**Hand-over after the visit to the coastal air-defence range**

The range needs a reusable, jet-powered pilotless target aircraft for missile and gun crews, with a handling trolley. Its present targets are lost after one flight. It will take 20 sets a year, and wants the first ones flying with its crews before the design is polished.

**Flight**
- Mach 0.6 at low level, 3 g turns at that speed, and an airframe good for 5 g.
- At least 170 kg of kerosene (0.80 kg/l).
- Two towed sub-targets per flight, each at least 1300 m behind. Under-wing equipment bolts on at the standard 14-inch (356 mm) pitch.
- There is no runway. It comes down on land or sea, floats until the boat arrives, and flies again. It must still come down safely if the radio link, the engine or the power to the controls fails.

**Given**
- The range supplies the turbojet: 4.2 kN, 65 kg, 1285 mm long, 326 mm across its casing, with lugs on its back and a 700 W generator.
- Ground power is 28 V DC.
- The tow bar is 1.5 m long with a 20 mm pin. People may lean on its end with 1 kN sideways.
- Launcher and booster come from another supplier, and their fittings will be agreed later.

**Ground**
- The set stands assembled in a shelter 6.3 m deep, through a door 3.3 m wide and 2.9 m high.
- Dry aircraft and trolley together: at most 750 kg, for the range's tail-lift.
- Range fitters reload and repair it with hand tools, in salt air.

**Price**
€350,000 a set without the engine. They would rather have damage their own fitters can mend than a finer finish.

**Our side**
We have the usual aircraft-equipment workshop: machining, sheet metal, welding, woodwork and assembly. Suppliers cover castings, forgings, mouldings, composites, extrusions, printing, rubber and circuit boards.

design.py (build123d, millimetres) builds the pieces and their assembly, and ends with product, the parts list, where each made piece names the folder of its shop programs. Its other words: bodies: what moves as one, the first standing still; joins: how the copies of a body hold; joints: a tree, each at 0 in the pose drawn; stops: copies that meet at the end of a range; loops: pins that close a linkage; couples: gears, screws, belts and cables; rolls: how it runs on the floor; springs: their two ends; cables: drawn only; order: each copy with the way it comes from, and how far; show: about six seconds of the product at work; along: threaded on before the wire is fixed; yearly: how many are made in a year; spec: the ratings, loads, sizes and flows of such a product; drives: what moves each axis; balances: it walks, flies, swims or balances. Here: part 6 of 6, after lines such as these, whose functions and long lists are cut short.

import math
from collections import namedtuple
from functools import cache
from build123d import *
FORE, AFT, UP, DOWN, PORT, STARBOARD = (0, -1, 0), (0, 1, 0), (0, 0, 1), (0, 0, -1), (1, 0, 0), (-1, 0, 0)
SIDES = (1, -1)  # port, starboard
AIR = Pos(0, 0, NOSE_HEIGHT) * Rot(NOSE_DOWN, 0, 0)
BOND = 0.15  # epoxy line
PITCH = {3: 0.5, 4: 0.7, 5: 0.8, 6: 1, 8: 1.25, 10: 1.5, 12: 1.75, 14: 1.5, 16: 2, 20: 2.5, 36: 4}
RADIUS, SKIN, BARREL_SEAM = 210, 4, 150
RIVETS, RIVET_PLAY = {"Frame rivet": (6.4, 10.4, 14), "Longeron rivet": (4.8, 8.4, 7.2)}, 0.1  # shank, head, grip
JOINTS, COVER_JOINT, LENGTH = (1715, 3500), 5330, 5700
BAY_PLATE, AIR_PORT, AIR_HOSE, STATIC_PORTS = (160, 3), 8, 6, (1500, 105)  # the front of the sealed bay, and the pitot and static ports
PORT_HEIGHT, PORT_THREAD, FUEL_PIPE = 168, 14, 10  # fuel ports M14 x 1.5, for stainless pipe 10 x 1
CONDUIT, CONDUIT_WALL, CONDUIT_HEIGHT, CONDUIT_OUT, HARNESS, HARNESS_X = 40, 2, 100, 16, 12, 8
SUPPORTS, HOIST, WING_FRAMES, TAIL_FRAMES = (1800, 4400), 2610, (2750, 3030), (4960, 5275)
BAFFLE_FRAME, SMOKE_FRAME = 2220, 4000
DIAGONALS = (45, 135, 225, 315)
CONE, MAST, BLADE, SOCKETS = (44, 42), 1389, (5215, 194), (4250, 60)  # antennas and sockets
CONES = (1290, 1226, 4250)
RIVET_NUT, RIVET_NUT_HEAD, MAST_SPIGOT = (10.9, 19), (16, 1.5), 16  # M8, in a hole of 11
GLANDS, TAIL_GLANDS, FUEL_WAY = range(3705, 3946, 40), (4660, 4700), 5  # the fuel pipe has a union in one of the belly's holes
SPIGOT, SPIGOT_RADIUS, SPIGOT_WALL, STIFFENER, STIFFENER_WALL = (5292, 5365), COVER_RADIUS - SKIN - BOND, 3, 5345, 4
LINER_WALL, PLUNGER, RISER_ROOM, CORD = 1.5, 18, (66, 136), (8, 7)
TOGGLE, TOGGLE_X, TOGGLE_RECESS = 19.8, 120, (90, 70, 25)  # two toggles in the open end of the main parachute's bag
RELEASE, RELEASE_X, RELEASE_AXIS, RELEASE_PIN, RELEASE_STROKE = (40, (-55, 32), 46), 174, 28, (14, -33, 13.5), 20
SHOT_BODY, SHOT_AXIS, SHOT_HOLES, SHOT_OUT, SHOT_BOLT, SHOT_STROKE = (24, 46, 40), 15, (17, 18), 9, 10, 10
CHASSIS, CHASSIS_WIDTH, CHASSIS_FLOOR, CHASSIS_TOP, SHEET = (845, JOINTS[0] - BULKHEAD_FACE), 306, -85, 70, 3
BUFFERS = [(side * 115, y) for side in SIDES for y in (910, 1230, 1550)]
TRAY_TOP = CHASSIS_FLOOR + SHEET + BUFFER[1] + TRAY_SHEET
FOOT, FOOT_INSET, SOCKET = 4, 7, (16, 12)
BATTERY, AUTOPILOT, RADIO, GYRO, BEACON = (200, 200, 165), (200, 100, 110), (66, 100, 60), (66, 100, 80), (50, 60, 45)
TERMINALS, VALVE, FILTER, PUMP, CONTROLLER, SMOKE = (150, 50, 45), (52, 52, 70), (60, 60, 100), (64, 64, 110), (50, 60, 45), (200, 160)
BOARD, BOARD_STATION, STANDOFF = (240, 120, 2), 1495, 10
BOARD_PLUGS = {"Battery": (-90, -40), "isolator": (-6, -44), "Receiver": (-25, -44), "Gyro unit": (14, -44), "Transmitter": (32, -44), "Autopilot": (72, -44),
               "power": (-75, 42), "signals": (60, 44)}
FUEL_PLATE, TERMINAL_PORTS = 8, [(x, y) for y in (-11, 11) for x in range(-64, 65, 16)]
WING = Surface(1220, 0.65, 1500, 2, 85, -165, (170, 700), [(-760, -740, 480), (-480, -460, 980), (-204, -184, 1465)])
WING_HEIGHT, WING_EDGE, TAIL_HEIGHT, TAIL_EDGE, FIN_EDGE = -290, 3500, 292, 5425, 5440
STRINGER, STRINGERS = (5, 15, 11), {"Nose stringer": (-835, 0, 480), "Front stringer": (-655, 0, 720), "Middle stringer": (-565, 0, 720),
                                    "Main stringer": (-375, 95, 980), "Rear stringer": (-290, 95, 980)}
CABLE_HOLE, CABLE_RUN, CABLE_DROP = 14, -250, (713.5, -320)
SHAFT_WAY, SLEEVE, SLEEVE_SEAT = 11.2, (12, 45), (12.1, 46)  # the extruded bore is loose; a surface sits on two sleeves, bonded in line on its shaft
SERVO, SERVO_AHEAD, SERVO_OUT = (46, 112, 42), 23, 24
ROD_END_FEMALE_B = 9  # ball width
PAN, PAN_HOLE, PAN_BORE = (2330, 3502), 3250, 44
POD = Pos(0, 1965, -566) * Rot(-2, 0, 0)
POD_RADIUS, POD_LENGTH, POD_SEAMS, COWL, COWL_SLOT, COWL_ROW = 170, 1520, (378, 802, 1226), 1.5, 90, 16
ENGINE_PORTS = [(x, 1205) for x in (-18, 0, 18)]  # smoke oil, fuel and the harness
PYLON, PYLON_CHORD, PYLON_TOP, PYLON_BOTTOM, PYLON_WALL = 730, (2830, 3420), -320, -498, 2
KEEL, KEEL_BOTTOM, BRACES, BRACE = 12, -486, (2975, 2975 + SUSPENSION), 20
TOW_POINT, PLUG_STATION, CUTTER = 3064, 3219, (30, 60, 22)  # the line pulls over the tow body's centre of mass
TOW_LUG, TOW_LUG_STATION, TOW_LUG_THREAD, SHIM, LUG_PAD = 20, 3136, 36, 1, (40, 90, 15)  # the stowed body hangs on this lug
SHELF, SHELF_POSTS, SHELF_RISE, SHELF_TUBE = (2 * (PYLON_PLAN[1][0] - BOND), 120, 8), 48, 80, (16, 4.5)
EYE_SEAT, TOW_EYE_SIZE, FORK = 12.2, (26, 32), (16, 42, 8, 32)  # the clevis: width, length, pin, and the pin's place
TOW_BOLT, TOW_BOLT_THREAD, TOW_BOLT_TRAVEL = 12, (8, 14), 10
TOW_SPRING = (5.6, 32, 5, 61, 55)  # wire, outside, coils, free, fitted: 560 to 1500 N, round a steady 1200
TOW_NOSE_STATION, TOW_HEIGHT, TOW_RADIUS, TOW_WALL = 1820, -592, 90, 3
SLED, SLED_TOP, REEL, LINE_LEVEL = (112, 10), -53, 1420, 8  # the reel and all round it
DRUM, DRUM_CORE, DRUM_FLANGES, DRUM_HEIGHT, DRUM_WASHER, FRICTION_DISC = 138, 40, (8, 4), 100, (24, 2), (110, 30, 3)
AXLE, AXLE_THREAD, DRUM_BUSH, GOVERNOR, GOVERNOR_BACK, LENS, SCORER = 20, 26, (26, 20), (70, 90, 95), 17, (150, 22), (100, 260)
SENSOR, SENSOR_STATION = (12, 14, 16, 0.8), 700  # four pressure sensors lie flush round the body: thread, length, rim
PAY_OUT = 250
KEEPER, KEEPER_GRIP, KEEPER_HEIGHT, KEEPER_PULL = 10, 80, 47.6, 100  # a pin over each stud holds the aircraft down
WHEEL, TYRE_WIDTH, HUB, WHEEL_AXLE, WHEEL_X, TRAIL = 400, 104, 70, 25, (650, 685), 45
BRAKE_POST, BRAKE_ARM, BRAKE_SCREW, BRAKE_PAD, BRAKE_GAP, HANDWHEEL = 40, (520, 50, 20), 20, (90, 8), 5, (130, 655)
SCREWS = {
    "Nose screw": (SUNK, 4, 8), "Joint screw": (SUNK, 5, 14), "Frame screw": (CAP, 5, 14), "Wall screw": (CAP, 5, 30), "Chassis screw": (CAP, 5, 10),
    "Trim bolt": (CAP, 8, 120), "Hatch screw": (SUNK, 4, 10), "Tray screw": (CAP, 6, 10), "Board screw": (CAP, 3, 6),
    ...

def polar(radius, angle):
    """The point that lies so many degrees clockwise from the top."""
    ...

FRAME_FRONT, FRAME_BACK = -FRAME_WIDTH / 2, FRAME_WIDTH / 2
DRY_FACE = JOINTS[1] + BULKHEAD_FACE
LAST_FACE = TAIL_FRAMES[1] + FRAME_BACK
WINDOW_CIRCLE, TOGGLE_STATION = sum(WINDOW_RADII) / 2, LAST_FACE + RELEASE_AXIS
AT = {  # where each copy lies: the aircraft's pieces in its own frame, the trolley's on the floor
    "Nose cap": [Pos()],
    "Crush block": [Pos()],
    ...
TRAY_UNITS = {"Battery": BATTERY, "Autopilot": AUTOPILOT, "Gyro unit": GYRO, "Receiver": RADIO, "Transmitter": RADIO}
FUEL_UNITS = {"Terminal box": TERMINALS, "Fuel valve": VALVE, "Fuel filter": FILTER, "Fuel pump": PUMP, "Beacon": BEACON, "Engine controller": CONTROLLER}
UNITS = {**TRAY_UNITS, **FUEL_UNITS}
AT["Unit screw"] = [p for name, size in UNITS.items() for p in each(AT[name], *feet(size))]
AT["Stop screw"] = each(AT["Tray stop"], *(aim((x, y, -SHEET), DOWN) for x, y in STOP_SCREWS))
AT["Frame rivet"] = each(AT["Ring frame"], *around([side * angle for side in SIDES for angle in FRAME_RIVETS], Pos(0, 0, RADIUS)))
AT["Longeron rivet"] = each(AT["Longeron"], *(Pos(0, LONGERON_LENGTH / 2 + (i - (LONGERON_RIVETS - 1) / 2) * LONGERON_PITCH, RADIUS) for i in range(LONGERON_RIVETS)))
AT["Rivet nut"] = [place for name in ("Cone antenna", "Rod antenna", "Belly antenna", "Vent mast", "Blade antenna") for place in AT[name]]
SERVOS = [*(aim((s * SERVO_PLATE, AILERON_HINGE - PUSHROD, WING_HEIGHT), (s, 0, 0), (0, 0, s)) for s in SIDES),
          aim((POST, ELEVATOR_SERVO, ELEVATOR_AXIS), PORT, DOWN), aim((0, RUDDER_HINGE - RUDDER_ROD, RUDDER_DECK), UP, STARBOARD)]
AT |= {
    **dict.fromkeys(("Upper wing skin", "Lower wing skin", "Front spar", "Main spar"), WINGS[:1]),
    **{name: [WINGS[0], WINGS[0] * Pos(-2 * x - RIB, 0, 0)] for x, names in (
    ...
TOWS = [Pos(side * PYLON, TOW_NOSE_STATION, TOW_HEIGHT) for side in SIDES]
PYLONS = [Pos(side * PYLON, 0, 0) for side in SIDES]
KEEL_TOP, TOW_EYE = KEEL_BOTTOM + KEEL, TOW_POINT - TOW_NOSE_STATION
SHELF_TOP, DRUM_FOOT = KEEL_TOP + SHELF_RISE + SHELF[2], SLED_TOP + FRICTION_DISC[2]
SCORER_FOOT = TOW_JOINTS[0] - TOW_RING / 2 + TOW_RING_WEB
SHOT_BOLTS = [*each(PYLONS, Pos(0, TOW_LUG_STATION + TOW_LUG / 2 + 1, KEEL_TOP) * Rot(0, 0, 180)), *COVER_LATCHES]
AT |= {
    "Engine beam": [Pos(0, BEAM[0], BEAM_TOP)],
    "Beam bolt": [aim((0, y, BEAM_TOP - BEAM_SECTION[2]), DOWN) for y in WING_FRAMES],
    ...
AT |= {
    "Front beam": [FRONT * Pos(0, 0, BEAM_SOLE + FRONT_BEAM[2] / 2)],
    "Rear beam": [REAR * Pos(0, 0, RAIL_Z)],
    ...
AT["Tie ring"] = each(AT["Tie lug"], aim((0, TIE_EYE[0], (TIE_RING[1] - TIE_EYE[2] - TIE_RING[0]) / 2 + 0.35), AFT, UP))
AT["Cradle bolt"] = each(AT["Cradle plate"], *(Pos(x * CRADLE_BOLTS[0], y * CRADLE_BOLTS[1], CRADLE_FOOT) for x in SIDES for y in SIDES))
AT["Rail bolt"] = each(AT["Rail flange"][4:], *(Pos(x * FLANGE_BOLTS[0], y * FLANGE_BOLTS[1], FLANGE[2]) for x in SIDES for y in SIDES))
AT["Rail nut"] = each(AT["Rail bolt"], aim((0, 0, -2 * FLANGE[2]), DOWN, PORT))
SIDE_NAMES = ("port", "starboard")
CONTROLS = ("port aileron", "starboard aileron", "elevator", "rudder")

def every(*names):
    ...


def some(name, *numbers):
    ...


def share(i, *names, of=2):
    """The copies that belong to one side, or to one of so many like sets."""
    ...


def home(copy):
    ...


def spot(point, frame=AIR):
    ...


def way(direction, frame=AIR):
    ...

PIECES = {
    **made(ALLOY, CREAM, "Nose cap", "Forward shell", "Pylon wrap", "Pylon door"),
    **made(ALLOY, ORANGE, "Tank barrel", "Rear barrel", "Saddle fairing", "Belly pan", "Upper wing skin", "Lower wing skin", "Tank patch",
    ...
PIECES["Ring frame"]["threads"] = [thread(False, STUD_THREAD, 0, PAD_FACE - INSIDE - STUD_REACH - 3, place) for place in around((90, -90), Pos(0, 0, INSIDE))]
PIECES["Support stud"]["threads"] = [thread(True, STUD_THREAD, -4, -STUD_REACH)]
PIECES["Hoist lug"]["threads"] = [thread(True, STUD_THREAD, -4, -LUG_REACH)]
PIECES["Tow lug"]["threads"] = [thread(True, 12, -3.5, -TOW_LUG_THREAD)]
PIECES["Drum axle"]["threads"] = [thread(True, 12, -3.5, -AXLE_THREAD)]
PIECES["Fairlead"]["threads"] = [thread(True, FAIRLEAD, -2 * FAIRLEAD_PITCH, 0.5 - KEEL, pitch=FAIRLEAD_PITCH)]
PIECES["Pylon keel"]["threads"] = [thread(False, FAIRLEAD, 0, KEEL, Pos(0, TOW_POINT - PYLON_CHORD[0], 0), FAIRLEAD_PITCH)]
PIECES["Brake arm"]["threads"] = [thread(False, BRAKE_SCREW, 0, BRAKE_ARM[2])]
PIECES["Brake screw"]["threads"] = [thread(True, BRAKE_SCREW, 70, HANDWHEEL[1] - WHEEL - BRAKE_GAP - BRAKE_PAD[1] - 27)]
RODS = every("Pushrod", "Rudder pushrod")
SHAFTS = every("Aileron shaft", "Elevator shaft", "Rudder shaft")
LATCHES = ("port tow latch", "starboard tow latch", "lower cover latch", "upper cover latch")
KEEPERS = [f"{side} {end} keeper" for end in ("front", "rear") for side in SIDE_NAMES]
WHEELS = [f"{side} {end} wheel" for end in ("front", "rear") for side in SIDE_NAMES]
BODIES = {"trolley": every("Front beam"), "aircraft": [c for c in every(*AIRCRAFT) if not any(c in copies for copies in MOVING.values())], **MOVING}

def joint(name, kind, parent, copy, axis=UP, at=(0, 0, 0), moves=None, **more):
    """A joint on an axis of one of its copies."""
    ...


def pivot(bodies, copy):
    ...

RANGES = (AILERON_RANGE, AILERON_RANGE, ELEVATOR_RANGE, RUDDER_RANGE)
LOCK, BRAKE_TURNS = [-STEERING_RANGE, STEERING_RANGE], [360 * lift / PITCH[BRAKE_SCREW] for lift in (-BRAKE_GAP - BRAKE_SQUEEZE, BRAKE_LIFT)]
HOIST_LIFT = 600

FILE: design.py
AXES = [
    joint("hoist", "slide", "trolley", "Front beam-1", at=(0, 810, 1070), moves="aircraft", range=[0, HOIST_LIFT], comes_out=True,
          after=dict.fromkeys(KEEPERS, KEEPER_PULL), holds_by=["Keeper pin-1", "Support stud-1"]),
    *(joint(name, "slide", "trolley", f"Keeper pin-{i}", range=[0, KEEPER_PULL], comes_out=True) for i, name in enumerate(KEEPERS, 1)),
    *(joint(name, "hinge", "aircraft", f"Lever-{2 * i + 2}", range=[-RANGES[i], RANGES[i]]) for i, name in enumerate(CONTROLS)),
    *(joint(f"{name} crank", "hinge", "aircraft", f"Lever-{2 * i + 1}") for i, name in enumerate(CONTROLS)),
    *(joint(f"{name} link", "hinge", f"{name} crank", f"Link screw-{2 * i + 1}", at=(0, 0, -ROD_END_FEMALE_B / 2)) for i, name in enumerate(CONTROLS)),
    joint("engine", "hinge", "aircraft", "Engine-1", AFT, (0, 800, 0), "engine rotor"),
    joint("intake blank", "slide", "aircraft", "Intake blank-1", FORE, range=[0, 150], loose=True),
    *(joint(name, "slide", "aircraft", f"Latch bolt-{i}", FORE, (0, 0, SHOT_AXIS), range=[0, SHOT_STROKE]) for i, name in enumerate(LATCHES, 1)),
    # Recovery has two stages. The cover strips its bag off the drogue, which then brakes the aircraft by the release pin; at 50 m/s the pin is drawn,
    # and the drogue pulls the main parachute out. Lines and open canopies are not drawn
    joint("drogue release", "slide", "aircraft", "Release pin-1", FORE, (0, 0, RELEASE_AXIS), range=[0, RELEASE_STROKE]),
    joint("parachute cover", "slide", "aircraft", "Cover spigot-1", AFT, range=[0, 300], comes_out=True, after=dict.fromkeys(LATCHES[2:], SHOT_STROKE),
          holds_by=["Latch bolt-3", "Cover spigot-1"]),
    *(axis for i, side in enumerate(SIDE_NAMES, 1) for axis in (
        joint(f"{side} tow bolt", "slide", "aircraft", f"Tow bolt-{i}", DOWN, range=[0, TOW_BOLT_TRAVEL]),
        {"name": f"{side} tow", "type": "cord", "on": "aircraft", "moves": f"{side} tow body", "at": spot((0, 0, 0), home(f"Fairlead-{i}")), "axis": list(DOWN),
         "range": [0, PAY_OUT], "after": {f"{side} tow latch": SHOT_STROKE}, "holds_by": [f"Latch bolt-{i}", f"Tow lug-{i}"]},
        joint(f"{side} reel", "hinge", f"{side} tow body", f"Drum-{i}", after={f"{side} tow latch": SHOT_STROKE}, holds_by=[f"Latch bolt-{i}", f"Tow lug-{i}"]),
        joint(f"{side} knuckle", "hinge", "trolley", f"Kingpin-{i}"),
        joint(f"{side} brake", "screw", "trolley", f"Brake screw-{i}", at=(0, 0, 110), pitch=PITCH[BRAKE_SCREW], range=BRAKE_TURNS))),
    joint("steering", "hinge", "trolley", "Steering lever-1", moves="steering lever", range=LOCK),
    joint("track rod", "hinge", "steering lever", "Shoulder screw-3"),
    *(joint(name, "hinge", f"{SIDE_NAMES[i]} knuckle" if i < 2 else "trolley", f"Tyre-{i + 1}", at=(0, 0, HUB - 10)) for i, name in enumerate(WHEELS)),
]
LOOPS = [*({**pivot([f"{name} link", name], f"Link screw-{2 * i + 2}"), "at": spot((0, 0, 0), home(f"Rod end ball-{2 * i + 2}"))} for i, name in enumerate(CONTROLS)),
         *(pivot(["track rod", f"{side} knuckle"], f"Shoulder screw-{i}") for i, side in enumerate(SIDE_NAMES, 1))]


def join(how, firsts, seconds):
    """Joins pair by pair, or each of several copies to one."""
    return [[first, second, how] for first, second in zip(firsts, seconds * len(firsts) if len(seconds) == 1 else seconds, strict=True)]


def twice(copies):
    return [copy for copy in copies for _ in (0, 1)]


def rivets(rivet, piece, *numbers):
    """The rivets of some copies of a frame or longeron."""
    return [copy for number in numbers for copy in share(number - 1, rivet, of=len(AT[piece]))]


WING_SKINS = (every("Upper wing skin"), every("Lower wing skin"))
TAIL_SKINS, FIN_SKINS = (every("Tailplane skin"), every("Tailplane counter skin")), (every("Fin starboard skin"), every("Fin port skin"))
WING_RIBS = ("Root nose rib", "Root middle rib", "Root rear rib", "Inner nose rib", "Inner rear rib", "Outer rib", "Pylon nose rib", "Pylon rear rib")
JOINS = [  # glue is a structural epoxy, a fuel-proof sealant at the tank and an elastic one at the nylon fairings; the welds are MIG fillets
    *join("glue", every("Crush block", "Chassis rest"), every("Nose cap", "Forward shell")),
    *join("glue", every("Air port", "Bay plate"), every("Nose cap") + every("Forward shell") * 3),
    *join("glue", every("Flap valve") + some("Ring frame", 5), every("Collector wall")),
    *join("glue", every("Pan collar"), every("Belly pan")),
    *join("crimp", every("Rivet nut"), [f"{name}-1" for name in ("Forward shell", "Rear barrel", "Forward shell", "Forward shell", "Rear barrel")]),
    *(j for rivet, piece in zip(RIVETS, ("Ring frame", "Longeron")) for n, copy in enumerate(every(piece), 1) for j in join("stake", rivets(rivet, piece, n), [copy])),
    *join("glue", every("Bulkhead", "Fuel filler", "Saddle fairing", "Tank band", "Tank patch") + share(0, "Support pad"), every("Tank barrel")),
    *join("glue", share(1, "Support pad") + every("Pedestal nose", "Panel bearer", "Hatch frame"), every("Rear barrel")),
    *join("glue", every("Hatch gasket", "Stop liner"), every("Hatch frame", "Tray stop")),
    *join("glue", every("Longeron"), some("Ring frame", *[2] * 4, *[7] * 4)),
    *join("glue", every("Bulkhead"), every("Conduit")),
    *join("press", every("Conduit bush"), every("Conduit")),
    *join("glue", every("Float"), some("Ring frame", 6, 7)),
    *join("glue", some("Ring frame", 8, 9), every("Parachute liner")),
    *join("tie", every("Riser") * 2, every("Riser eye", "Main parachute")),
    *join("tie", every("Drogue lashing"), every("Main parachute")),
    *join("glue", every("Cover spigot", "Drogue"), every("Parachute cover")),
    *join("glue", every("Cover stiffener"), every("Cover spigot")),
    *(j for skins in WING_SKINS for name in (*WING_RIBS, "Tip rib", "Wing hinge rib", "Wing nose spar", "Wing nose filling", "Wing edge strip") for j in join("glue", every(name), skins)),
    *join("glue", every(*STRINGERS), WING_SKINS[0]),
    *(j for skins in WING_SKINS for j in join("glue", every("Front spar", "Main spar", "Rear spar"), skins)),
    *join("glue", every("Root nose rib", "Root middle rib"), every("Front spar")),
    *join("glue", every(*WING_RIBS[1:]), every("Main spar")),
    *(j for i in (0, 1) for j in join("glue", share(i, "Root rear rib", "Inner rear rib", "Pylon rear rib", "Outer rib", "Tip rib", "Wing hinge rib", "Servo plate"), share(i, "Rear spar"))),
    *(j for skins in TAIL_SKINS for name in ("Tailplane root rib", "Tailplane rib", "Tailplane nose spar", "Tailplane nose filling", "Tailplane edge strip")
      for j in join("glue", every(name), skins)),
    *(j for skins in TAIL_SKINS for name in ("Tail front spar", "Tail rear spar") for j in join("glue", skins, every(name))),
    *(j for skins in TAIL_SKINS for j in join("glue", some("Tail hinge rib", 1, 2, 3, 4), twice(skins))),
    *join("glue", every("Tailplane root rib", "Tailplane rib") + some("Tail hinge rib", 1, 2, 3, 4), every("Tail rear spar")),
    *(j for skins in FIN_SKINS for j in join("glue", every("Fin front spar", "Fin rear spar", "Fin nose spar", "Fin nose filling", "Fin edge strip", "Fin root rib", "Fin rib")
                                                 + some("Tail hinge rib", 5, 6), skins)),
    *join("glue", every("Fin root rib", "Fin rib") + some("Tail hinge rib", 5, 6), every("Fin rear spar")),
    *join("glue", every("Port fin fillet", "Starboard fin fillet"), every("Fin port skin", "Fin starboard skin")),
    *join("snap", every("Grommet"), [*twice(WING_SKINS[1]), "Bay plate-1"]),
    *join("press", every("Hinge bush"), [*some("Wing hinge rib", 1, 2), "Servo plate-1", *some("Wing hinge rib", 3, 4), "Servo plate-2", *every("Tail hinge rib", "Rudder bracket")]),
    *join("glue", every("Shaft sleeve"), twice(every("Aileron", "Elevator", "Rudder"))),
    # Each surface is drilled for its spring pins with its hardened shaft as the template; the programs give the nominal places
    *join("press", every("Aileron pin", "Tail pin"), twice(every("Aileron", "Elevator", "Rudder"))),
    *join("press", every("Lever pin"), every("Lever")),
    *join("glue", every("Blank seal"), every("Intake blank")),
    *join("glue", every("Pylon wrap"), every("Pylon keel")),
    *(j for i in (0, 1) for j in join("glue", share(i, "Tow ring"), twice(share(i, "Tow front tube", "Tow rear tube")))),
    *join("glue", every("Tow fin"), every("Tow fin shoe")),
    *join("glue", every("Friction disc"), every("Reel sled")),
    *join("glue", every("Wire eye", "Tow eye"), every("Fairlead", "Tow upper shell")),
    *(j for i in (0, 1) for j in join("glue", share(i, "Air scoop"), twice(share(i, "Tow upper shell")) + share(i, "Tow lower shell"))),
    *join("press", every("Drum bush"), twice(every("Drum"))),
    *join("linked", every("Tow line"), every("Drum")),
    *join("weld", every("Beam cap", "Beam pad", "Kingpin sleeve", "Front leg", "Front strut", "Pivot block", "Stop plate") + some("Rail stub", 1, 2), every("Front beam")),
    *join("weld", every("Rear leg", "Rear strut", "Rear hanger", "Corner brace") + some("Rail stub", 3, 4), every("Rear beam")),
    *join("weld", every("Corner brace", "Tie lug"), some("Rail stub", 3, 4) + every("Rear hanger")),
    *join("weld", every("Rail flange"), every("Rail stub") + every("Rail") * 2),
    *(j for names in (("Front strut", "Rear strut"), ("Front gusset", "Rear gusset"), ("Head plate",), ("Ring lug",)) for j in join("weld", every(*names), every("Front leg", "Rear leg"))),
    *join("weld", every("Front gusset", "Rear gusset"), every("Front strut", "Rear strut")),
    *(j for onto in (every("Front leg"), some("Rail stub", 1, 2)) for j in join("weld", every("Port stay", "Starboard stay"), onto)),
    *join("weld", every("Cradle"), every("Cradle plate")),
    *join("linked", every("Lifting ring", "Tie ring"), every("Ring lug", "Tie lug")),
    *(j for name in ("Kingpin", "Knuckle hanger", "Steering arm") for j in join("weld", every(name), every("Knuckle plate"))),
    *join("weld", every("Stub axle"), every("Knuckle hanger", "Rear hanger")),
    *join("weld", every("Clevis cheek"), every("Steering lever")),
    *join("weld", every("Brake post", "Brake arm", "Brake pad"), every("Rear hanger", "Brake post", "Brake screw")),
    *join("press", every("Kingpin bush"), twice(every("Kingpin sleeve"))),
    *join("snap", every("Kingpin circlip"), every("Kingpin")),
    *join("press", every("Handwheel pin", "Brake pin"), every("Brake screw") * 2),
]


def put(copies, *moves, frame=AIR):
    """One step of the assembly: each move is a direction and a length, from the copies' place outward."""
    path = [way(Vector(direction) * length, frame) for direction, length in zip(moves[::2], moves[1::2])]
    if len(path) > 1:
        return {"put": copies, "path": path}
    return {"put": copies, **({"from": way(moves[0], frame), "travel": moves[1]} if moves else {})}


def stand(copies, *moves):
    return put(copies, *moves, frame=Pos())


def slip(copies, travel=None, axis=UP):
    """Steps for copies that each come along an axis of their own; a screw comes from beyond its length."""
    steps = {}
    for copy in copies:
        name = copy.rsplit("-", 1)[0]
        steps.setdefault((*way(axis, home(copy)), travel or SCREWS[name][2] + 5), []).append(copy)
    return [{"put": names, "from": list(key[:3]), "travel": key[3]} for key, names in steps.items()]


def group(name, steps, *moves, frame=AIR):
    return [{"group": name, "steps": steps}, put([f"@{name}"], *moves, frame=frame)]


def link_steps(i, *moves):
    """A pushrod is built aside, then laid on its two levers."""
    ends = (2 * i + 1, 2 * i + 2)
    steps = [put([RODS[i]]), *slip(share(i, "Jam nut", of=4), 25, DOWN), *(put([f"Rod end-{n}", f"Rod end ball-{n}"], UP, 20, frame=home(f"Rod end-{n}")) for n in ends)]
    return [*slip(some("Link washer", *ends), 15), *group(f"{CONTROLS[i]} pushrod", steps, *moves), *slip(some("Link screw", *ends), 21)]


def flap_steps(i, travel):
    """A control surface gets its two sleeves aside, and goes in between its bushes."""
    surface = every("Aileron", "Elevator", "Rudder")[i]
    return group(surface.lower(), [put([surface]), *slip(share(i, "Shaft sleeve", of=5), SLEEVE[1] + 5, DOWN)], AFT, travel)


def tip_steps(name, *screws):
    """The leading edge is filled from the root, and the tips are screwed on."""
    return [{"put": every(f"{name} nose filling"), "in_place": "poured"}, *slip(every(f"{name} tip"), 40, PORT), *slip(some("Tip screw", *screws))]


def trestle_steps(i, legs, struts, gussets):
    steps = [stand(every(legs), UP, 100)]
    for n, side in enumerate(SIDES):
        lug, ring = (some(name, 2 * i + n + 1) for name in ("Ring lug", "Lifting ring"))
        steps += [stand(share(n, struts), (-side, 0, 0.001), 90), *group(lug[0].lower(), [stand(lug), stand(ring, (-side, 0, 0), 70)], (side, 0, 0), 80, frame=Pos())]
    return [*steps, stand(every(gussets), FORE, 60), stand(share(i, "Head plate"), UP, 50)]


TROLLEY_STEPS = [
    *group("front trestle", [
        stand(every("Front beam")), stand(every("Beam pad", "Pivot block"), DOWN, 50), stand(every("Kingpin sleeve"), DOWN, 130), *slip(every("Beam cap"), 30, PORT),
        stand(every("Stop plate"), FORE, 30), stand(some("Rail stub", 1, 2), AFT, 50), *trestle_steps(0, "Front leg", "Front strut", "Front gusset"),
        stand(every("Port stay", "Starboard stay"), AFT, 120), stand(some("Rail flange", 1, 2), AFT, 50)], frame=Pos()),
    *(step for i, side in enumerate(SIDE_NAMES) for step in group(f"{side} rail", [
        stand(share(i, "Rail")), stand(some("Rail flange", 5 + i), FORE, 30), stand(some("Rail flange", 7 + i), AFT, 30)], AFT, 100, frame=Pos())),
    *group("rear trestle", [
        stand(every("Rear beam")), *slip(some("Rear hanger", 1), 40, PORT), *slip(some("Rear hanger", 2), 40, STARBOARD), *slip(share(1, "Stub axle"), 50),
        stand(some("Rail stub", 3, 4), FORE, 50), stand(some("Rail flange", 3, 4), FORE, 50), *trestle_steps(1, "Rear leg", "Rear strut", "Rear gusset"),
        *slip(every("Corner brace"), 40, PORT),
        *(step for i, side in enumerate(SIDE_NAMES) for step in group(f"{side} tie ring", [stand(share(i, "Tie lug")), stand(share(i, "Tie ring"), FORE, 30)], AFT, 30, frame=Pos())),
        *slip(every("Brake post"), 60, PORT), *slip(every("Brake arm"), 80, PORT)], AFT, 100, frame=Pos()),
    *(step for i in range(4) for step in group(f"cradle {i + 1}", [stand(share(i, "Cradle plate", of=4)), stand(share(i, "Cradle", of=4), UP, 30)], UP, 30, frame=Pos())),
    *slip(every("Cradle bolt")),
    *slip(every("Rail bolt")), *(put([nut], UP, 19, (SIDES[i // 2 % 2], 0, 0), 50, frame=home(nut)) for i, nut in enumerate(every("Rail nut"))),
    stand(some("Kingpin bush", 1, 3), DOWN, 40), stand(some("Kingpin bush", 2, 4), UP, 44, FORE, 80),
    *(step for i, side in enumerate(SIDE_NAMES) for step in (
        *group(f"{side} knuckle", [stand(share(i, "Knuckle plate")), stand(share(i, "Kingpin"), UP, 40), stand(share(i, "Knuckle hanger"), DOWN, 40),
                                   *slip(some("Stub axle", i + 1), 50), stand(share(i, "Steering arm"), FORE, 40)], DOWN, 135, frame=Pos()),
        *group(f"{side} brake screw", [stand(share(i, "Brake screw")), stand(share(i, "Brake pad"), DOWN, 20)], DOWN, 140, AFT, 150, frame=Pos()))),
    stand(every("Kingpin circlip"), UP, 25), stand(every("Handwheel"), UP, 40), *slip(every("Handwheel pin", "Brake pin"), 35),
    *group("steering lever", [stand(every("Steering lever")), stand(every("Clevis cheek"), UP, 30)], DOWN, 50, frame=Pos()),
    stand(every("Track rod"), UP, 30), *slip(every("Shoulder screw"), 30), *slip(every("Pivot screw"), 45),
    *(put(share(i, "Wheel bearing", "Wheel rim", "Tyre", of=4), UP, 180, frame=home(f"Tyre-{i + 1}")) for i in range(4)),
    *slip(every("Axle washer"), 50), *slip(every("Axle nut"), 50),
]
UNIT_SCREWS = dict(zip(UNITS, (share(i, "Unit screw", of=len(UNITS)) for i in range(len(UNITS)))))
TANK_STEPS = [
    put(some("Longeron", 1)), *(put(some("Ring frame", n), AFT, 1800) for n in (1, 2)), put(every("Baffle"), AFT, 1300), *slip(share(0, "Frame screw", of=3)),
    *(put(some("Ring frame", n), AFT, 900) for n in (3, 4, 5)), put(every("Collector wall"), AFT, 500), *slip(share(1, "Frame screw", of=3)),
    *slip(every("Flap valve"), 15), put(some("Longeron", 2, 3, 4), AFT, 1800), put(every("Tank barrel"), FORE, 1800),
    *slip(rivets("Frame rivet", "Ring frame", 1, 2, 3, 4, 5) + share(0, "Longeron rivet"), 25), put(every("Tank band"), FORE, 800), *slip(every("Tank patch"), 10),
    put(some("Bulkhead", 1), FORE, 70), put(some("Bulkhead", 2), AFT, 70), {"put": every("Joint seal"), "in_place": "opened"},
    *slip(share(1, "Joint screw", of=4) + share(2, "Joint screw", of=4)), put(every("Conduit"), FORE, 2000),
    *slip(every("Conduit bush", "Port plug", "Vent valve", "Hose fitting"), 60),
    put(every("Fuel filler", "Hoist lug"), UP, 50), *slip(share(0, "Support pad"), 30), *slip(share(0, "Support stud"), 60),
    put(every("Fuel plate"), AFT, 60), *slip(every("Fuel plate screw")), put(every(*FUEL_UNITS), AFT, 60), *slip([s for name in FUEL_UNITS for s in UNIT_SCREWS[name]]),
]

BAY_STEPS = [
    put(every("Equipment chassis"), FORE, 100), *slip(every("Chassis screw")),
    *(put(share(i, "Buffer foot", "Buffer rubber", "Buffer head", of=len(BUFFERS)), UP, 200) for i in range(len(BUFFERS))), *slip(every("Buffer nut"), 25),
    put(every("Equipment tray"), UP, 300), *slip(every("Tray screw")),
    *(step for i, out in enumerate((FORE, AFT)) for step in group(f"tray stop {i + 1}", [put(share(i, "Tray stop")), *slip(share(i, "Stop liner"), 20, AFT)], out, 12, UP, 200)),
    *slip(every("Stop screw")), put(every(*TRAY_UNITS, "Board standoff"), UP, 200),
    *slip([s for name in TRAY_UNITS for s in UNIT_SCREWS[name]]), put(every("Junction board"), UP, 200), *slip(every("Board screw")),
    *group("forward shell", [put(every("Forward shell")), *(put([weight], AFT, 1350) for weight in every("Trim weight")), *slip(every("Trim bolt")),
                             *slip(every("Trim nut"), 25), put(every("Chassis rest"), AFT, 820), *slip(some("Rivet nut", 1, 3, 4), 25), put(every("Bay plate"), FORE, 20),
                             put(some("Grommet", 3), FORE, 10),
                             *slip(every("Cone antenna", "Belly antenna", "Vent mast") + some("Air port", 2, 3), 40)], FORE, 1400),
    *slip(share(0, "Joint screw", of=4)),
    *group("nose", [put(every("Nose cap")), *slip(some("Air port", 1), 30), put(every("Crush block"), AFT, 400)], FORE, 80), *slip(every("Nose screw")),
]
REAR_STEPS = [
    put(some("Longeron", 5)), put(some("Ring frame", 6), AFT, 1400), put(every("Smoke unit"), FORE, 400), *slip(share(2, "Frame screw", of=3)),
    put(some("Float", 1), AFT, 1400), put(some("Ring frame", 7), AFT, 1000), put(some("Float", 2), AFT, 900),
    *group("parachute wall", [put(some("Ring frame", 8)), put(every("Parachute wall"), FORE, 30), *slip(every("Wall screw")),
                              *slip(every("Riser eye"), 70), *slip(every("Riser nut"), 50)], AFT, 450),
    put(some("Ring frame", 9), AFT, 60), put(every("Parachute liner"), AFT, 350), put(some("Longeron", 6, 7, 8), AFT, 1800),
    *(put([f"Latch body-{n}", f"Latch bolt-{n}"], AFT, 50) for n in (3, 4)), *slip(share(1, "Latch screw")), *slip(every("Ejector"), 20),
    put(every("Rear barrel"), FORE, 1900), *slip(rivets("Frame rivet", "Ring frame", 6, 7, 8, 9) + share(1, "Longeron rivet"), 25),
    put(every("Release body", "Release pin"), AFT, 100), *slip(every("Release screw")), put(every("Panel bearer"), UP, 30),
    put(every("Hatch frame"), FORE, 350), *slip(share(1, "Support pad"), 30), *slip(share(1, "Support stud"), 60),
    *slip(every("Cable gland", "Fuel union", "Ground socket") + some("Rivet nut", 5), 30), *slip(every("Blade antenna"), 30),
]
WING_STEPS = [
    put(every("Main spar")), put(every("Servo plate", "Root rear rib", "Inner rear rib", "Pylon rear rib"), AFT, 50), *slip(every("Servo plate screw")),
    *(put(share(i, "Rear spar"), (side, 0, 0), 15, AFT, 100) for i, side in enumerate(SIDES)), put(every("Wing hinge rib"), AFT, 50), put(every("Root middle rib", "Inner nose rib", "Pylon nose rib"), FORE, 50),
    put(every("Front spar"), UP, 200), put(every("Root nose rib"), FORE, 50), *slip(some("Hinge bush", 1, 2, 3, 4, 5, 6), 15),
    *flap_steps(0, 200), *flap_steps(1, 200),
    *(step for i, side in enumerate(SIDES) for step in (
        put([f"Servo-{i + 1}", f"Servo output-{i + 1}"], (-side, 0, 0), 26, UP, 200), *slip(share(i, "Servo screw", of=4)),
        put([f"Lever-{2 * i + 1}"], (side, 0, 0), 20), put([f"Lever-{2 * i + 2}"], UP, 60), put([SHAFTS[i]], (side, 0, 0), 700),
        put(share(i, "Lever pin", of=4), AFT, 25), *slip(share(i, "Aileron pin"), 30))),
    *slip(every("Outer rib"), 50, PORT), put(every("Tip rib"), FORE, 50), put(WING_SKINS[1], DOWN, 80), put(some("Grommet", 1, 2), DOWN, 10),
    put(every("Wing nose spar", "Wing edge strip", *STRINGERS), UP, 60), put(WING_SKINS[0], UP, 150),
    *tip_steps("Wing", 1, 2), *link_steps(0, PORT, 20, UP, 100), *link_steps(1, STARBOARD, 20, UP, 100),
]
TAIL_STEPS = [
    put(every("Tail front spar")),
    *group("tail deck", [put(every("Tail deck")), *(put([f"Servo-{n}", f"Servo output-{n}"], UP, 50) for n in (3, 4)), *slip(share(1, "Servo screw")),
                         put(some("Lever", 5), PORT, 40), put(some("Lever", 7), UP, 40), *slip(some("Lever pin", 5, 7), 25)], AFT, 50),
    put(every("Tail rear spar"), AFT, 50), *slip(every("Deck screw")), put(some("Tail hinge rib", 1, 2, 3, 4), AFT, 50), *slip(some("Hinge bush", 7, 8, 9, 10), 15),
    *flap_steps(2, 150), *flap_steps(3, 150), put(some("Lever", 6), AFT, 150), put(every("Elevator shaft"), PORT, 1450),
    *slip(some("Tail pin", 1, 2, 3, 4) + some("Lever pin", 6), 22),
    *link_steps(2, PORT, 60, DOWN, 150), put(every("Tailplane root rib"), UP, 80), *slip(every("Tailplane rib"), 400, PORT),
    *slip(every("Tailplane skin"), 80), *slip(every("Tailplane nose spar", "Tailplane edge strip"), 40, DOWN), *slip(every("Tailplane counter skin"), 80, DOWN),
    *tip_steps("Tailplane", 3, 4),
]
FIN_STEPS = [
    put(every("Fin rear spar")), put(every("Fin root rib", "Fin rib"), FORE, 50), put(every("Fin front spar"), PORT, 80), put(some("Tail hinge rib", 5, 6), AFT, 50),
    *slip(some("Hinge bush", 11, 12), 15), *flap_steps(4, 150), put(every("Rudder shaft"), UP, 700), *slip(some("Tail pin", 5, 6), 22),
    put(every("Fin starboard skin"), STARBOARD, 80), put(every("Fin nose spar", "Fin edge strip"), PORT, 40), put(every("Fin port skin"), PORT, 80),
    *tip_steps("Fin", 5),
]
POD_STEPS = [
    put(every("Engine", "Engine rotor")), put(every("Middle cowl"), FORE, 620, frame=AIR * POD), put(every("Rear cowl"), AFT, 750, frame=AIR * POD),
    put(every("Boat tail"), AFT, 320, frame=AIR * POD), put(every("Intake cowl"), FORE, 200, frame=AIR * POD), *slip(every("Intake screw", "Cowl screw")),
    *slip(every("Cowl slide screw"), 15), put(every("Skid"), DOWN, 30, frame=AIR * POD), *slip(every("Skid screw")), *slip(every("Skid washer"), 10),
    *slip(every("Skid slide screw"), 70),
]


def pylon_steps(i):
    return [
        put(share(i, "Pylon keel")), put(share(i, "Sway brace", "Pylon socket"), DOWN, 30), *slip(share(i, "Brace screw")), put(share(i, "Wire cutter", "Shelf post"), UP, 30),
        *slip(share(i, "Cutter screw")), *slip(share(i, "Fairlead"), 20), *slip(share(i, "Wire eye"), 15),
        put(share(i, "Latch body", "Latch bolt", of=4), UP, 30), *slip(share(i, "Latch screw", of=4)),
        *group(f"{SIDE_NAMES[i]} tow bolt", [put(share(i, "Shelf")), put(share(i, "Tow spring"), UP, 30), put(share(i, "Tow bolt"), UP, 100), *slip(share(i, "Tow clevis"), 35)], UP, 60),
        *slip(share(i, "Shelf screw")), put(share(i, "Pylon post"), UP, 30), put(share(i, "Pylon wrap"), UP, 200)]


def tow_steps(i):
    rings = share(i, "Tow ring")
    return [
        put(share(i, "Reel sled")), put(share(i, "Drum axle", "Friction disc"), UP, 140), *slip(share(i, "Drum nut"), 25),
        *group(f"{SIDE_NAMES[i]} drum", [put(share(i, "Drum")), put(share(i, "Drum bush")[:1], DOWN, 25), put(share(i, "Drum bush")[1:], UP, 25),
                                         {"put": share(i, "Tow line"), "in_place": "wound"}], UP, 120),
        put(share(i, "Governor", "Drum washer"), UP, 30), *slip(share(i, "Governor screw", "Hub screw")),
        put(rings[1:2], FORE, 30), put(rings[2:3], AFT, 30), *slip(share(i, "Sled screw")), put(share(i, "Tow front tube"), FORE, 300), put(share(i, "Tow rear tube"), AFT, 50),
        *slip(share(i, "Scoring sensor"), 20),
        *group(f"{SIDE_NAMES[i]} lens", [put(rings[:1]), put(share(i, "Radar lens"), FORE, 30), put(share(i, "Scoring unit"), AFT, 50)], FORE, 270), put(rings[3:], AFT, 50),
        put(share(i, "Tow nose"), FORE, 220), put(share(i, "Tow tail cap"), AFT, 50), put(share(i, "Tow lower shell"), DOWN, 120),
        *group(f"{SIDE_NAMES[i]} upper shell", [put(share(i, "Tow upper shell")), put(share(i, "Tow plug", "Lug shim", "Tow eye"), UP, 20),
                                                put(share(i, "Tow lug"), UP, 45), put(share(i, "Lug pad"), DOWN, 45), *slip(share(i, "Lug nut"), 25)], UP, 120),
        *slip(share(i, "Tow screw")), *slip(share(i, "Tow fin shoe"), 30), *slip(share(i, "Shoe screw")),
        *slip(share(i, "Tow fin", "Air scoop"), 40)]


def unlatched(steps, *latches):
    """A group goes in while its latches are drawn back."""
    return [steps[0], {**steps[1], "aside": {bolt: way((0, -SHOT_STROKE, 0), home(bolt)) for bolt in some("Latch bolt", *latches)}}]


AIRCRAFT_STEPS = [
    *TANK_STEPS, *BAY_STEPS, *group("rear fuselage", REAR_STEPS, AFT, 260), *slip(share(3, "Joint screw", of=4)), put(every("Saddle fairing"), DOWN, 300),
    *group("wing", WING_STEPS, DOWN, 250), *slip(every("Wing bolt")), *group("pan", [put(every("Belly pan")), put(every("Pan collar"), UP, 30)], DOWN, 80),
    put(every("Engine beam"), DOWN, 50), *slip(every("Beam bolt")), put(every("Saddle tail"), DOWN, 250), *slip(every("Saddle screw")),
    put(every("Pylon nose fairing"), DOWN, 200),
    *group("pylon tail", [put(every("Pylon tail fairing")), put(every("Heat shield"), DOWN, 50), *slip(every("Shield screw")), put(every("Shield nut"), UP, 100)], DOWN, 150),
    *group("engine pod", POD_STEPS, DOWN, 150), *slip(every("Engine screw")), put(every("Port pylon panel"), PORT, 40), put(every("Starboard pylon panel"), STARBOARD, 40),
    *slip(every("Fairing screw")),
    *group("tailplane", TAIL_STEPS, UP, 100), *slip(every("Tail bolt")), *group("fin", FIN_STEPS, UP, 150), *slip(every("Fin bolt")),
    put(some("Lever", 8), DOWN, 30, AFT, 100), *slip(some("Lever pin", 8), 25),
    *group("rudder bracket", [put(every("Rudder bracket")), put(some("Hinge bush", 13), UP, 15)], DOWN, 14, AFT, 100), *slip(every("Bracket screw")),
    *link_steps(3, DOWN, 10, STARBOARD, 200),
    put(every("Pedestal nose"), FORE, 400), put(every("Pedestal tail"), AFT, 400), put(every("Port access panel", "Port fin fillet"), PORT, 60),
    put(every("Starboard access panel", "Starboard fin fillet"), STARBOARD, 60), *slip(every("Access screw")),
    *slip(some("Rivet nut", 2), 25), *slip(every("Rod antenna"), 25),
    put(every("Hatch gasket"), UP, 30), put(every("Hatch cover"), UP, 30), *slip(every("Hatch screw")),
    put(every("Main parachute"), AFT, 400), {"put": every("Riser", "Drogue lashing"), "in_place": "tied"},
    *unlatched(group("cover", [put(every("Parachute cover")), put(every("Cover spigot"), FORE, 50), put(every("Cover stiffener"), FORE, 80),
                               put(every("Drogue"), FORE, 420)], AFT, 160), 3, 4),
    *(step for i, side in enumerate(SIDE_NAMES) for step in (
        *group(f"{side} pylon", pylon_steps(i), DOWN, 80), *slip(share(i, "Pylon bolt")), *unlatched(group(f"{side} tow body", tow_steps(i), DOWN, 100), i + 1))),
    *slip(every("Pylon door"), 20), *slip(every("Door screw")),
    *group("blank", [put(every("Intake blank")), {"put": every("Blank seal"), "in_place": "wound"}], FORE, 80, frame=AIR * POD),
]

# ---- Cables and hoses, all of them
# One rail of 28 V: the engine's generator (25 A) or the port ground socket feeds it and charges the battery (24 V, 20 Ah) through the battery's own
# regulator; its latching isolator is set and reset from that socket. The junction board shares it out:
#   F3, 5 A, ahead of the relay: autopilot, gyro unit, receiver and transmitter, each by its own lead, and the beacon by the power harness
#   F7, 7.5 A, ahead of the stop relay, for recovery alone: through the arming relay K2, to the cover latches (1.4 A) and the drogue release (2.1 A).
#       The autopilot closes K2 (Q5) only after launch, at 60 m/s of airspeed, and can't while the umbilical or the flagged safety cap is in the port ground socket.
#       Once armed it starts the recovery on command, and by itself when the link, the engine or the servos' supply is lost: it stops the engine, climbs to
#       slow down if it can, and draws the cover latches. Unarmed, K2 joins these drives to the ground console's hold-to-run feed alone, for fitting the cover
#   K1, the stop relay, held in by the safety plug in the starboard ground socket; pulling that plug cuts all that follows, and the autopilot reads it
#   F4, 15 A: the four servos, 2.5 A each at stall; each has its own driver and potentiometer, and the autopilot commands them on one serial bus
#   F6, 7.5 A: boost pump, engine controller and shut-off valve (4.3 A, Q1). The controller sets the engine's metering unit, through the engine's harness, until the
#       engine has the speed that the autopilot asks for. For the start, the ground unit blows the engine round, and feeds the igniter through the port ground socket
#   F5, 10 A: smoke pump (1.1 A, Q2), line cutters (1.4 A each, Q3 and Q4), and the tow latches (0.7 A each)
# Latches and release have supply, ground and a reversing driver each. 28 V on its own draw line draws a bolt back; 28 V on the common lock line drives out
# those that aren't being drawn. The autopilot gives both, on the ground as the console asks; a line that chafes to ground moves nothing.
# The power and signal harnesses run through the tank's conduit to the terminal box, from which one lead goes to each unit. The engine's speed sensor and the
# latches' limit switches report to the autopilot through the same leads.
# The beacon has the rod antenna, which stands clear of the sea; the blade antenna's lead ends at the terminal box, for the transponder of a mission that has one.
# The forward shell's two antenna leads, three air hoses and vent hose are fitted while it is off and run to its rear rim; each has a loop there, and is
# coupled with the shell 250 mm short of home. The two rear antennas' leads are drawn in through their rivet nuts, as far as the hatch.
# Fuel goes from the collector's weighted pick-up hose through the boost pump (1.8 bar at 500 kg/h), the filter and the shut-off valve, in pipe 10 x 1,
# to the engine, whose own pump raises it to the burners' pressure and meters it after that.
# Pipe nuts, hose clamps, cable ties and the leads' plugs are not drawn


def route(d, finish, *corners, body="aircraft", frame=AIR):
    """A cable along straight runs, bent at each corner round a little more than three diameters."""
    points = [Vector(corner) for corner in corners]
    runs = [(b - a).normalized() for a, b in zip(points, points[1:])]
    stops = [(points[0], runs[0])]
    for corner, before, after in zip(points[1:], runs, runs[1:]):
        reach = 3.1 * d * math.tan(math.radians(before.get_angle(after)) / 2)
        stops += [(corner - before * reach, before), (corner + after * reach, after)]
    return {"d": d, "finish": finish, "through": [[body, spot(point, frame), way(run, frame)] for point, run in [*stops, (points[-1], runs[-1])]]}


def lead(d, *corners, **more):
    return route(d, "black rubber", *corners, **more)


def hose(*corners):
    return route(FUEL_PIPE, "stainless steel", *corners)


def socket(name, side, out=0):
    """A point on the axis of one of a unit's two sockets."""
    width, _, height = UNITS[name]
    return (AT[name][0] * Pos(side * width / 4, 0, height + SOCKET[1] + out)).position


def ring(angle, station, radius=183):
    """A point in the gap between the floats and the skin, which the frames' windows leave open."""
    x, z = polar(radius, angle)
    return x, station, z


def from_board(plug, height):
    x, y = BOARD_PLUGS[plug]
    return [(x, BOARD_STATION + y, z) for z in (TRAY_TOP + STANDOFF + BOARD[2], height)]


def from_terminals(port, station):
    mouth = (AT["Terminal box"][0] * Pos(*TERMINAL_PORTS[port], TERMINALS[2] + SOCKET[1])).position
    return [mouth, (mouth.X, station, mouth.Z)]


def down_into(point, height):
    return [(point.X, point.Y, height), point]


def out_below(gland, x, z):
    """Through a gland in the belly and forward in the saddle."""
    y, level = GLANDS[gland], (-254, -254, -262, -262, -268, -282, -270)[gland]
    return [(0, y, -150), (0, y, level), (x, y - 50, level), (x, 3520, level), (x, 3440, z)]


def to_engine(port, x, z):
    union = (POD * Pos(*ENGINE_PORTS[port], POD_RADIUS + 4)).position
    return [(x, PAN_HOLE, z), (x, PAN_HOLE, -385), *down_into(union, -385)]


def into_servo(i, *corners):
    """The last corners before a servo's gland, and the way into it."""
    return [*corners, *((SERVOS[i] * Pos(-SERVO[0] / 2 - out, SERVO[1] - 2 * SERVO_AHEAD, -SERVO[2] / 2)).position for out in (25, 6))]


def pylon_leads(i, side):
    """Through the wing to the cutter, and on to the latch and to the tow body's socket."""
    x, drop, top, level = side * PYLON, side * CABLE_DROP[0], KEEL_TOP + CUTTER[2], KEEL_TOP + 42
    run, hole, latch = WING_EDGE + CABLE_RUN, WING_EDGE + CABLE_DROP[1], SHOT_BOLTS[i].position.Y + SHOT_BODY[1]
    return [
        lead(5, *from_terminals(11 + 4 * (1 - i), 3755), (side * 36, 3755, -125), *out_below(2 + i, side * 24, -262), (side * 24, 3290, -262), (side * 24, run, WING_HEIGHT),
             (drop, run, WING_HEIGHT), (drop, hole, WING_HEIGHT), (drop, hole, level), (drop, TOW_POINT + 40, level), (x - side * 11, TOW_POINT + 10, level),
             (x - side * 11, TOW_POINT + 10, top)),
        lead(4, (x + side * 11, TOW_POINT + 10, top), (x + side * 11, TOW_POINT + 10, level), (x + side * 14, TOW_POINT + 60, level),
             (x + side * 6, TOW_LUG_STATION + 5, level + 14), *down_into(Vector(x, latch - 15, KEEL_TOP + SHOT_BODY[2]), level + 14)),
        lead(4, (x, latch, level - 12), *down_into(Vector(x, PLUG_STATION, KEEL_BOTTOM + 8), level - 12))]


def tow_lines(i):
    """The scoring unit's sensor leads, the lead that keeps it charged until release, and the tow line from the clevis through cutter, fairlead and governor to the drum."""
    body, frame, plug = f"{SIDE_NAMES[i]} tow body", AIR * TOWS[i], PLUG_STATION - TOW_NOSE_STATION
    anchor, outlet = (Vector(PYLONS[i].position.X, TOW_POINT, z) for z in (SHELF_TOP - SHELF[2] - FORK[3] - FORK[2] / 2, KEEL_BOTTOM))
    inside = route(LINE, "cream fabric", (0, TOW_EYE, SLED_TOP + GOVERNOR[2] + SOCKET[1] + 2), (0, TOW_EYE, LINE_LEVEL), (0, TOW_EYE + GOVERNOR_BACK + GOVERNOR[1] / 2 + 2, LINE_LEVEL),
                   Vector(0, REEL, LINE_LEVEL) + polar(DRUM / 2 - 0.6, 125), body=body, frame=frame)
    return [
        *(lead(3, ring(angle, SENSOR_STATION, TOW_RADIUS - SENSOR[1]), ring(angle, SENSOR_STATION, 30), ring(angle, SCORER_FOOT + SCORER[1], 30), body=body, frame=frame)
          for angle in DIAGONALS),
        lead(4, (0, plug, TOW_RADIUS - 8), (0, plug, 64), (26, plug - 45, 64), (26, TOW_EYE - 30, 64), (0, TOW_EYE - 130, 64),
             *down_into(Vector(0, SCORER_FOOT + SCORER[1] - 30, SCORER[0] / 2), 64), body=body, frame=frame),
        {**inside, "through": [[f"{SIDE_NAMES[i]} tow bolt", spot(anchor), way(DOWN)], ["aircraft", spot(outlet), way(DOWN)]]},
        {**inside, "through": [["aircraft", spot(outlet), way(DOWN)], *inside["through"]]}]


def stud_end(name, beyond=0):
    return (AT[name][0] * Pos(0, 0, -RIVET_NUT[1] - beyond)).position


def air_hose(number, x, *corners):
    """From a pressure port to the air data unit."""
    port, inlet = AT["Air port"][number - 1], (AT["Gyro unit"][0] * Pos(x, -35, GYRO[2])).position
    return lead(AIR_HOSE, *((port * Pos(0, 0, z)).position for z in (-22, -45)), *corners, *down_into(inlet, corners[-1][2]))


def latch_side(angle, side):
    """The way into one side of the upper or the lower cover latch."""
    return [(side * x, LATCH_ROW, polar(170, angle)[1]) for x in (40, SHOT_BODY[0] / 2)]


LINE, FAN_OUT, RIM = 1, 3825, 1595  # the leads have spread to the skin by the first station; the forward shell's have their loops at the second
SMOKE_TOP, LATCH_ROW = SMOKE_FRAME + FRAME_FRONT - SMOKE[1], LAST_FACE + 25
CABLES = [
    lead(10, *from_board("Battery", 158), *down_into(socket("Battery", -1), 158)),
    *(lead(d, *from_board(name, height), *down_into(socket(name, side), height))
      for name, d, side, height in (("Autopilot", 9, 1, 150), ("Gyro unit", 5, 1, 140), ("Receiver", 5, 1, 132), ("Transmitter", 5, 1, 124))),
    lead(4, *from_board("isolator", 142), *down_into(socket("Battery", 1), 142)),
    lead(5, stud_end("Cone antenna"), ring(0, CONES[0], 168), ring(-14, 1360, 190), ring(-14, RIM, 190), ring(-42, RIM, 185), (-124, 1045, 120),
         *down_into(socket("Receiver", -1), 120)),
    lead(5, stud_end("Belly antenna"), ring(180, CONES[1], 160), ring(160, 1300, 190), ring(160, RIM, 190), ring(130, RIM, 185), ring(130, 1045, 175), (85, 915, -108),
         (85, 815, -108), (55, 815, 40), socket("Transmitter", -1, 25), socket("Transmitter", -1)),
    air_hose(1, 0, (0, 560, 0), ring(14, 705, 165), ring(14, 815, 135), ring(14, 915, 135), ring(14, 1145, 190), ring(14, RIM, 190), ring(36, RIM, 185), (109, 1045, 110)),
    *(air_hose(2 + i, side * 20, ring(side * 80, 1560, 185), ring(side * 80, RIM, 185), ring(side * 56, RIM, 180), (side * 128, 1045, 90)) for i, side in enumerate(SIDES)),
    *(lead(HARNESS, *from_board(plug, 100), (x, 1599, CONDUIT_HEIGHT), (x, 3705, CONDUIT_HEIGHT), *from_terminals(port, 3705)[::-1])
      for plug, x, port in (("power", -HARNESS_X, 0), ("signals", HARNESS_X, 8))),
    *(lead(5, *from_terminals(12 + 2 * (1 - i), 3730), (side * 36, 3730, -125), *out_below(i, side * 36, -250),
           *into_servo(i, *([(36, 3330, -262), (36, 3260, -262), (36, 3215, -338)] if side > 0 else [(-39, 3200, -242)]))) for i, side in enumerate(SIDES)),
    *(cable for i, side in enumerate(SIDES) for cable in (*pylon_leads(i, side), *tow_lines(i))),
    lead(9, *from_terminals(13, 3770), (0, 3770, -100), *out_below(4, 12, -318), *to_engine(2, 12, -318)),
    lead(4, *from_terminals(9, 3735), (-78, 3735, -75), (-78, DRY_FACE + FUEL_PLATE + PUMP[2], -75)),
    lead(5, *from_terminals(10, 3693), (-48, 3693, 66), socket("Engine controller", -1, 43), socket("Engine controller", -1)),
    lead(5, socket("Engine controller", 1), socket("Engine controller", 1, 27), (130, 3677, 60), (130, 3685, -20), (78, 3695, -75), (78, DRY_FACE + FUEL_PLATE + VALVE[2], -75)),
    lead(5, *from_terminals(17, 3745), ring(106, FAN_OUT), ring(106, 5150), ring(121, 5230), ring(121, LATCH_ROW), (RELEASE_X, LATCH_ROW, -70), (RELEASE_X, LATCH_ROW, RELEASE[1][0])),
    # The drogue's strop pays out of its bag
    {"d": CORD[0], "finish": "cream fabric", "through": [[body, spot((TOGGLE_X + 15, y, 0)), way(AFT)]
                                                         for body, y in (("aircraft", TOGGLE_STATION + TOGGLE / 2 + CORD[1]), ("parachute cover", STIFFENER + BOND))]},
    lead(5, *from_terminals(4, 3705), (0, 3765, 45), (0, SMOKE_TOP, 45)),
    *(lead(5, *from_terminals(4 + side, 3755), ring(side * 27, FAN_OUT), ring(side * 27, 4470), ring(side * 12, TAIL_GLANDS[i] - 60, 178), (0, TAIL_GLANDS[i], 178),
           (0, TAIL_GLANDS[i], 268 - 14 * i), (side * 3, 4900, TAIL_HEIGHT - 20), (side * 3, 4990, TAIL_HEIGHT - 20), *into_servo(3 - i, *corners))
      for i, (side, corners) in enumerate(((1, [(48, 5000, 280)]), (-1, [(-3, 5060, 303)])))),
    *(lead(6, *from_terminals(port, 3730), ring(side * 66, FAN_OUT, 175), ring(side * 66, 4150, 175), ring(side * SOCKETS[1], SOCKETS[0], 175),
           ring(side * SOCKETS[1], SOCKETS[0], RADIUS - 12)) for side, port in zip(SIDES, (7, 2))),
    lead(5, *from_terminals(6, 3765), ring(76, FAN_OUT), ring(76, TAIL_FRAMES[0] + 40), ring(100, 5030, 168), ring(130, 5050, 165), ring(160, 5100, 168),
         ring(BLADE[1], BLADE[0], 170), stud_end("Blade antenna")),
    lead(5, *from_terminals(16, 3765), ring(113, FAN_OUT), ring(113, TAIL_FRAMES[0] + 60), ring(130, 5120, 168), ring(150, 5220, 178), ring(150, LATCH_ROW, 178),
         *latch_side(180, 1)),
    lead(5, *latch_side(180, -1)[::-1], *(ring(angle, LATCH_ROW) for angle in range(210, 331, 24)), *latch_side(0, -1)),
    lead(5, *from_terminals(1, 3680), socket("Beacon", -1, 30), socket("Beacon", -1)),
    lead(5, socket("Beacon", 1), socket("Beacon", 1, 25), ring(-33, 3755), ring(-33, 4040), ring(-33, 4090, 195), ring(-20, 4140, 195), ring(0, 4200, 174),
         ring(0, CONES[2], 174), stud_end("Rod antenna")),
    hose((0, DRY_FACE + 28, -PORT_HEIGHT), (0, 3650, -PORT_HEIGHT), (-62, 3750, -145), socket("Fuel pump", 1, 35), socket("Fuel pump", 1)),
    hose(socket("Fuel pump", -1), socket("Fuel pump", -1, 75), socket("Fuel filter", -1, 85), socket("Fuel filter", -1)),
    hose(socket("Fuel filter", 1), socket("Fuel filter", 1, 85), socket("Fuel valve", 1, 115), socket("Fuel valve", 1)),
    hose(socket("Fuel valve", -1), socket("Fuel valve", -1, 60), (62, 3751, -145), *out_below(FUEL_WAY, 0, -318), *to_engine(1, 0, -318)),
    route(6, "stainless steel", (0, SMOKE_TOP - SOCKET[1], 0), (0, 3785, 0), (-30, 3785, -45), (-30, 3825, -110), *out_below(6, -12, -318), *to_engine(0, -12, -318)),
    lead(12, (0, DRY_FACE - 34, -PORT_HEIGHT), (0, 3420, -PORT_HEIGHT), (0, 3320, -198), (0, 3260, -198)),
    lead(10, (0, CHASSIS[1] - 28, PORT_HEIGHT), (0, 1565, PORT_HEIGHT), (-40, 1425, 175), (-130, 1425, 125), (-150, RIM - 20, 105), (-190, RIM - 20, -10), (-145, RIM - 20, -135),
         (-90, 1470, -135), *down_into(stud_end("Vent mast", MAST_SPIGOT), -135)),
]

SERVO_TORQUE = 20
DRUM_RATIO = math.radians(DRUM / 2 - 2)  # line paid out for a degree of the full drum
product = {
    "name": "Pilotless target aircraft on its handling trolley",
    "yearly": 20,
    "balances": True,  # it flies; the launch booster and its fittings are left out
    "pieces": PIECES,
    "bodies": BODIES,
    "joins": JOINS,
    "joints": AXES,
    "loops": LOOPS,
    "stops": [{"joint": "hoist", "at": 0, "between": ["Support stud-1", "Cradle-1"]},
              *({"joint": "steering", "at": angle, "between": ["Steering lever-1", "Stop plate-1"]} for angle in LOCK),
              *({"joint": f"{side} brake", "at": BRAKE_TURNS[1], "between": [f"Brake pin-{i}", f"Brake arm-{i}"]} for i, side in enumerate(SIDE_NAMES, 1)),
              *({"joint": f"{side} tow bolt", "at": at, "between": [f"{name}-{i}", f"Shelf-{i}"]} for i, side in enumerate(SIDE_NAMES, 1)
                for at, name in ((0, "Tow clevis"), (TOW_BOLT_TRAVEL, "Tow bolt")))],
    "couples": [{"follows": f"{side} tow", "drive": f"{side} reel", "ratio": DRUM_RATIO, "drum": f"Drum-{i}"} for i, side in enumerate(SIDE_NAMES, 1)],
    "springs": [{"copy": f"Tow spring-{i}", "from": ["aircraft", spot((0, 0, 0), home(f"Tow spring-{i}"))],
                 "to": [f"{side} tow bolt", spot((0, 0, TOW_SPRING[4]), home(f"Tow spring-{i}"))]} for i, side in enumerate(SIDE_NAMES, 1)],
    "rolls": {"along": list(FORE), "wheels": [[name, f"Tyre-{i}"] for i, name in enumerate(WHEELS, 1)]},
    "drives": [
        *({"joint": name, "by": [f"Servo-{i}", f"Servo output-{i}"], "rated": SERVO_TORQUE, "peak": 2 * SERVO_TORQUE, "speed": 100} for i, name in enumerate(CONTROLS, 1)),
        {"joint": "engine", "by": ["Engine-1", "Engine rotor-1"], "rated": 300, "peak": 340, "speed": 177000},
        *({"joint": name, "by": [f"Latch body-{i}", f"Latch bolt-{i}"], "rated": 600, "peak": 900, "speed": 10} for i, name in enumerate(LATCHES, 1)),
        {"joint": "drogue release", "by": ["Release body-1", "Release pin-1"], "rated": 2000, "peak": 3000, "speed": 8},
    ],
    "cables": CABLES,
    "order": [*TROLLEY_STEPS, *group("aircraft", AIRCRAFT_STEPS, UP, 1200, frame=Pos()), *slip(every("Keeper pin"), KEEPER_PULL)],

    "show": [
        {"move": {"intake blank": 150, "steering": 12, **dict.fromkeys(KEEPERS, KEEPER_PULL)}, "seconds": 0.8},
        {"move": {"hoist": HOIST_LIFT, "engine": 720, "steering": 0}, "seconds": 1.2},
        {"move": {"port aileron": 20, "starboard aileron": 20, "elevator": 20, "rudder": 15, "engine": 1800}, "seconds": 0.8},
        {"move": {"port aileron": -20, "starboard aileron": -20, "elevator": -20, "rudder": -15, "engine": 2880}, "seconds": 0.8},
        {"move": {**dict.fromkeys(CONTROLS, 0), **dict.fromkeys(LATCHES[:2], SHOT_STROKE), "engine": 3600}, "seconds": 1},
        {"move": {"port reel": 0.95 * PAY_OUT / DRUM_RATIO, "starboard reel": 0.95 * PAY_OUT / DRUM_RATIO, **dict.fromkeys(LATCHES[2:], SHOT_STROKE), "engine": 5040}, "seconds": 1.2},
        {"move": {"parachute cover": 300}, "seconds": 0.8},
        {"move": {"drogue release": RELEASE_STROKE}, "seconds": 2.5},
    ],
    "spec": {
        "grams": 610000,
        "size": [2 * WING.span, LENGTH, None],
        "volts": 28,
        "flows": [{"of": "kerosene", "bar": 0.2, "in": spot((0, 0, 25), home("Vent valve-1")), "out": spot((0, 0, 25), home("Hose fitting-1")), "bore": 5}],
        "loads": [*({"joint": name, "newton_metres": SERVO_TORQUE} for name in CONTROLS),
                  *({"on": bolt, "newtons": 1200} for bolt in every("Tow bolt"))],  # the drag of a tow body and all its line, estimated
    },
}
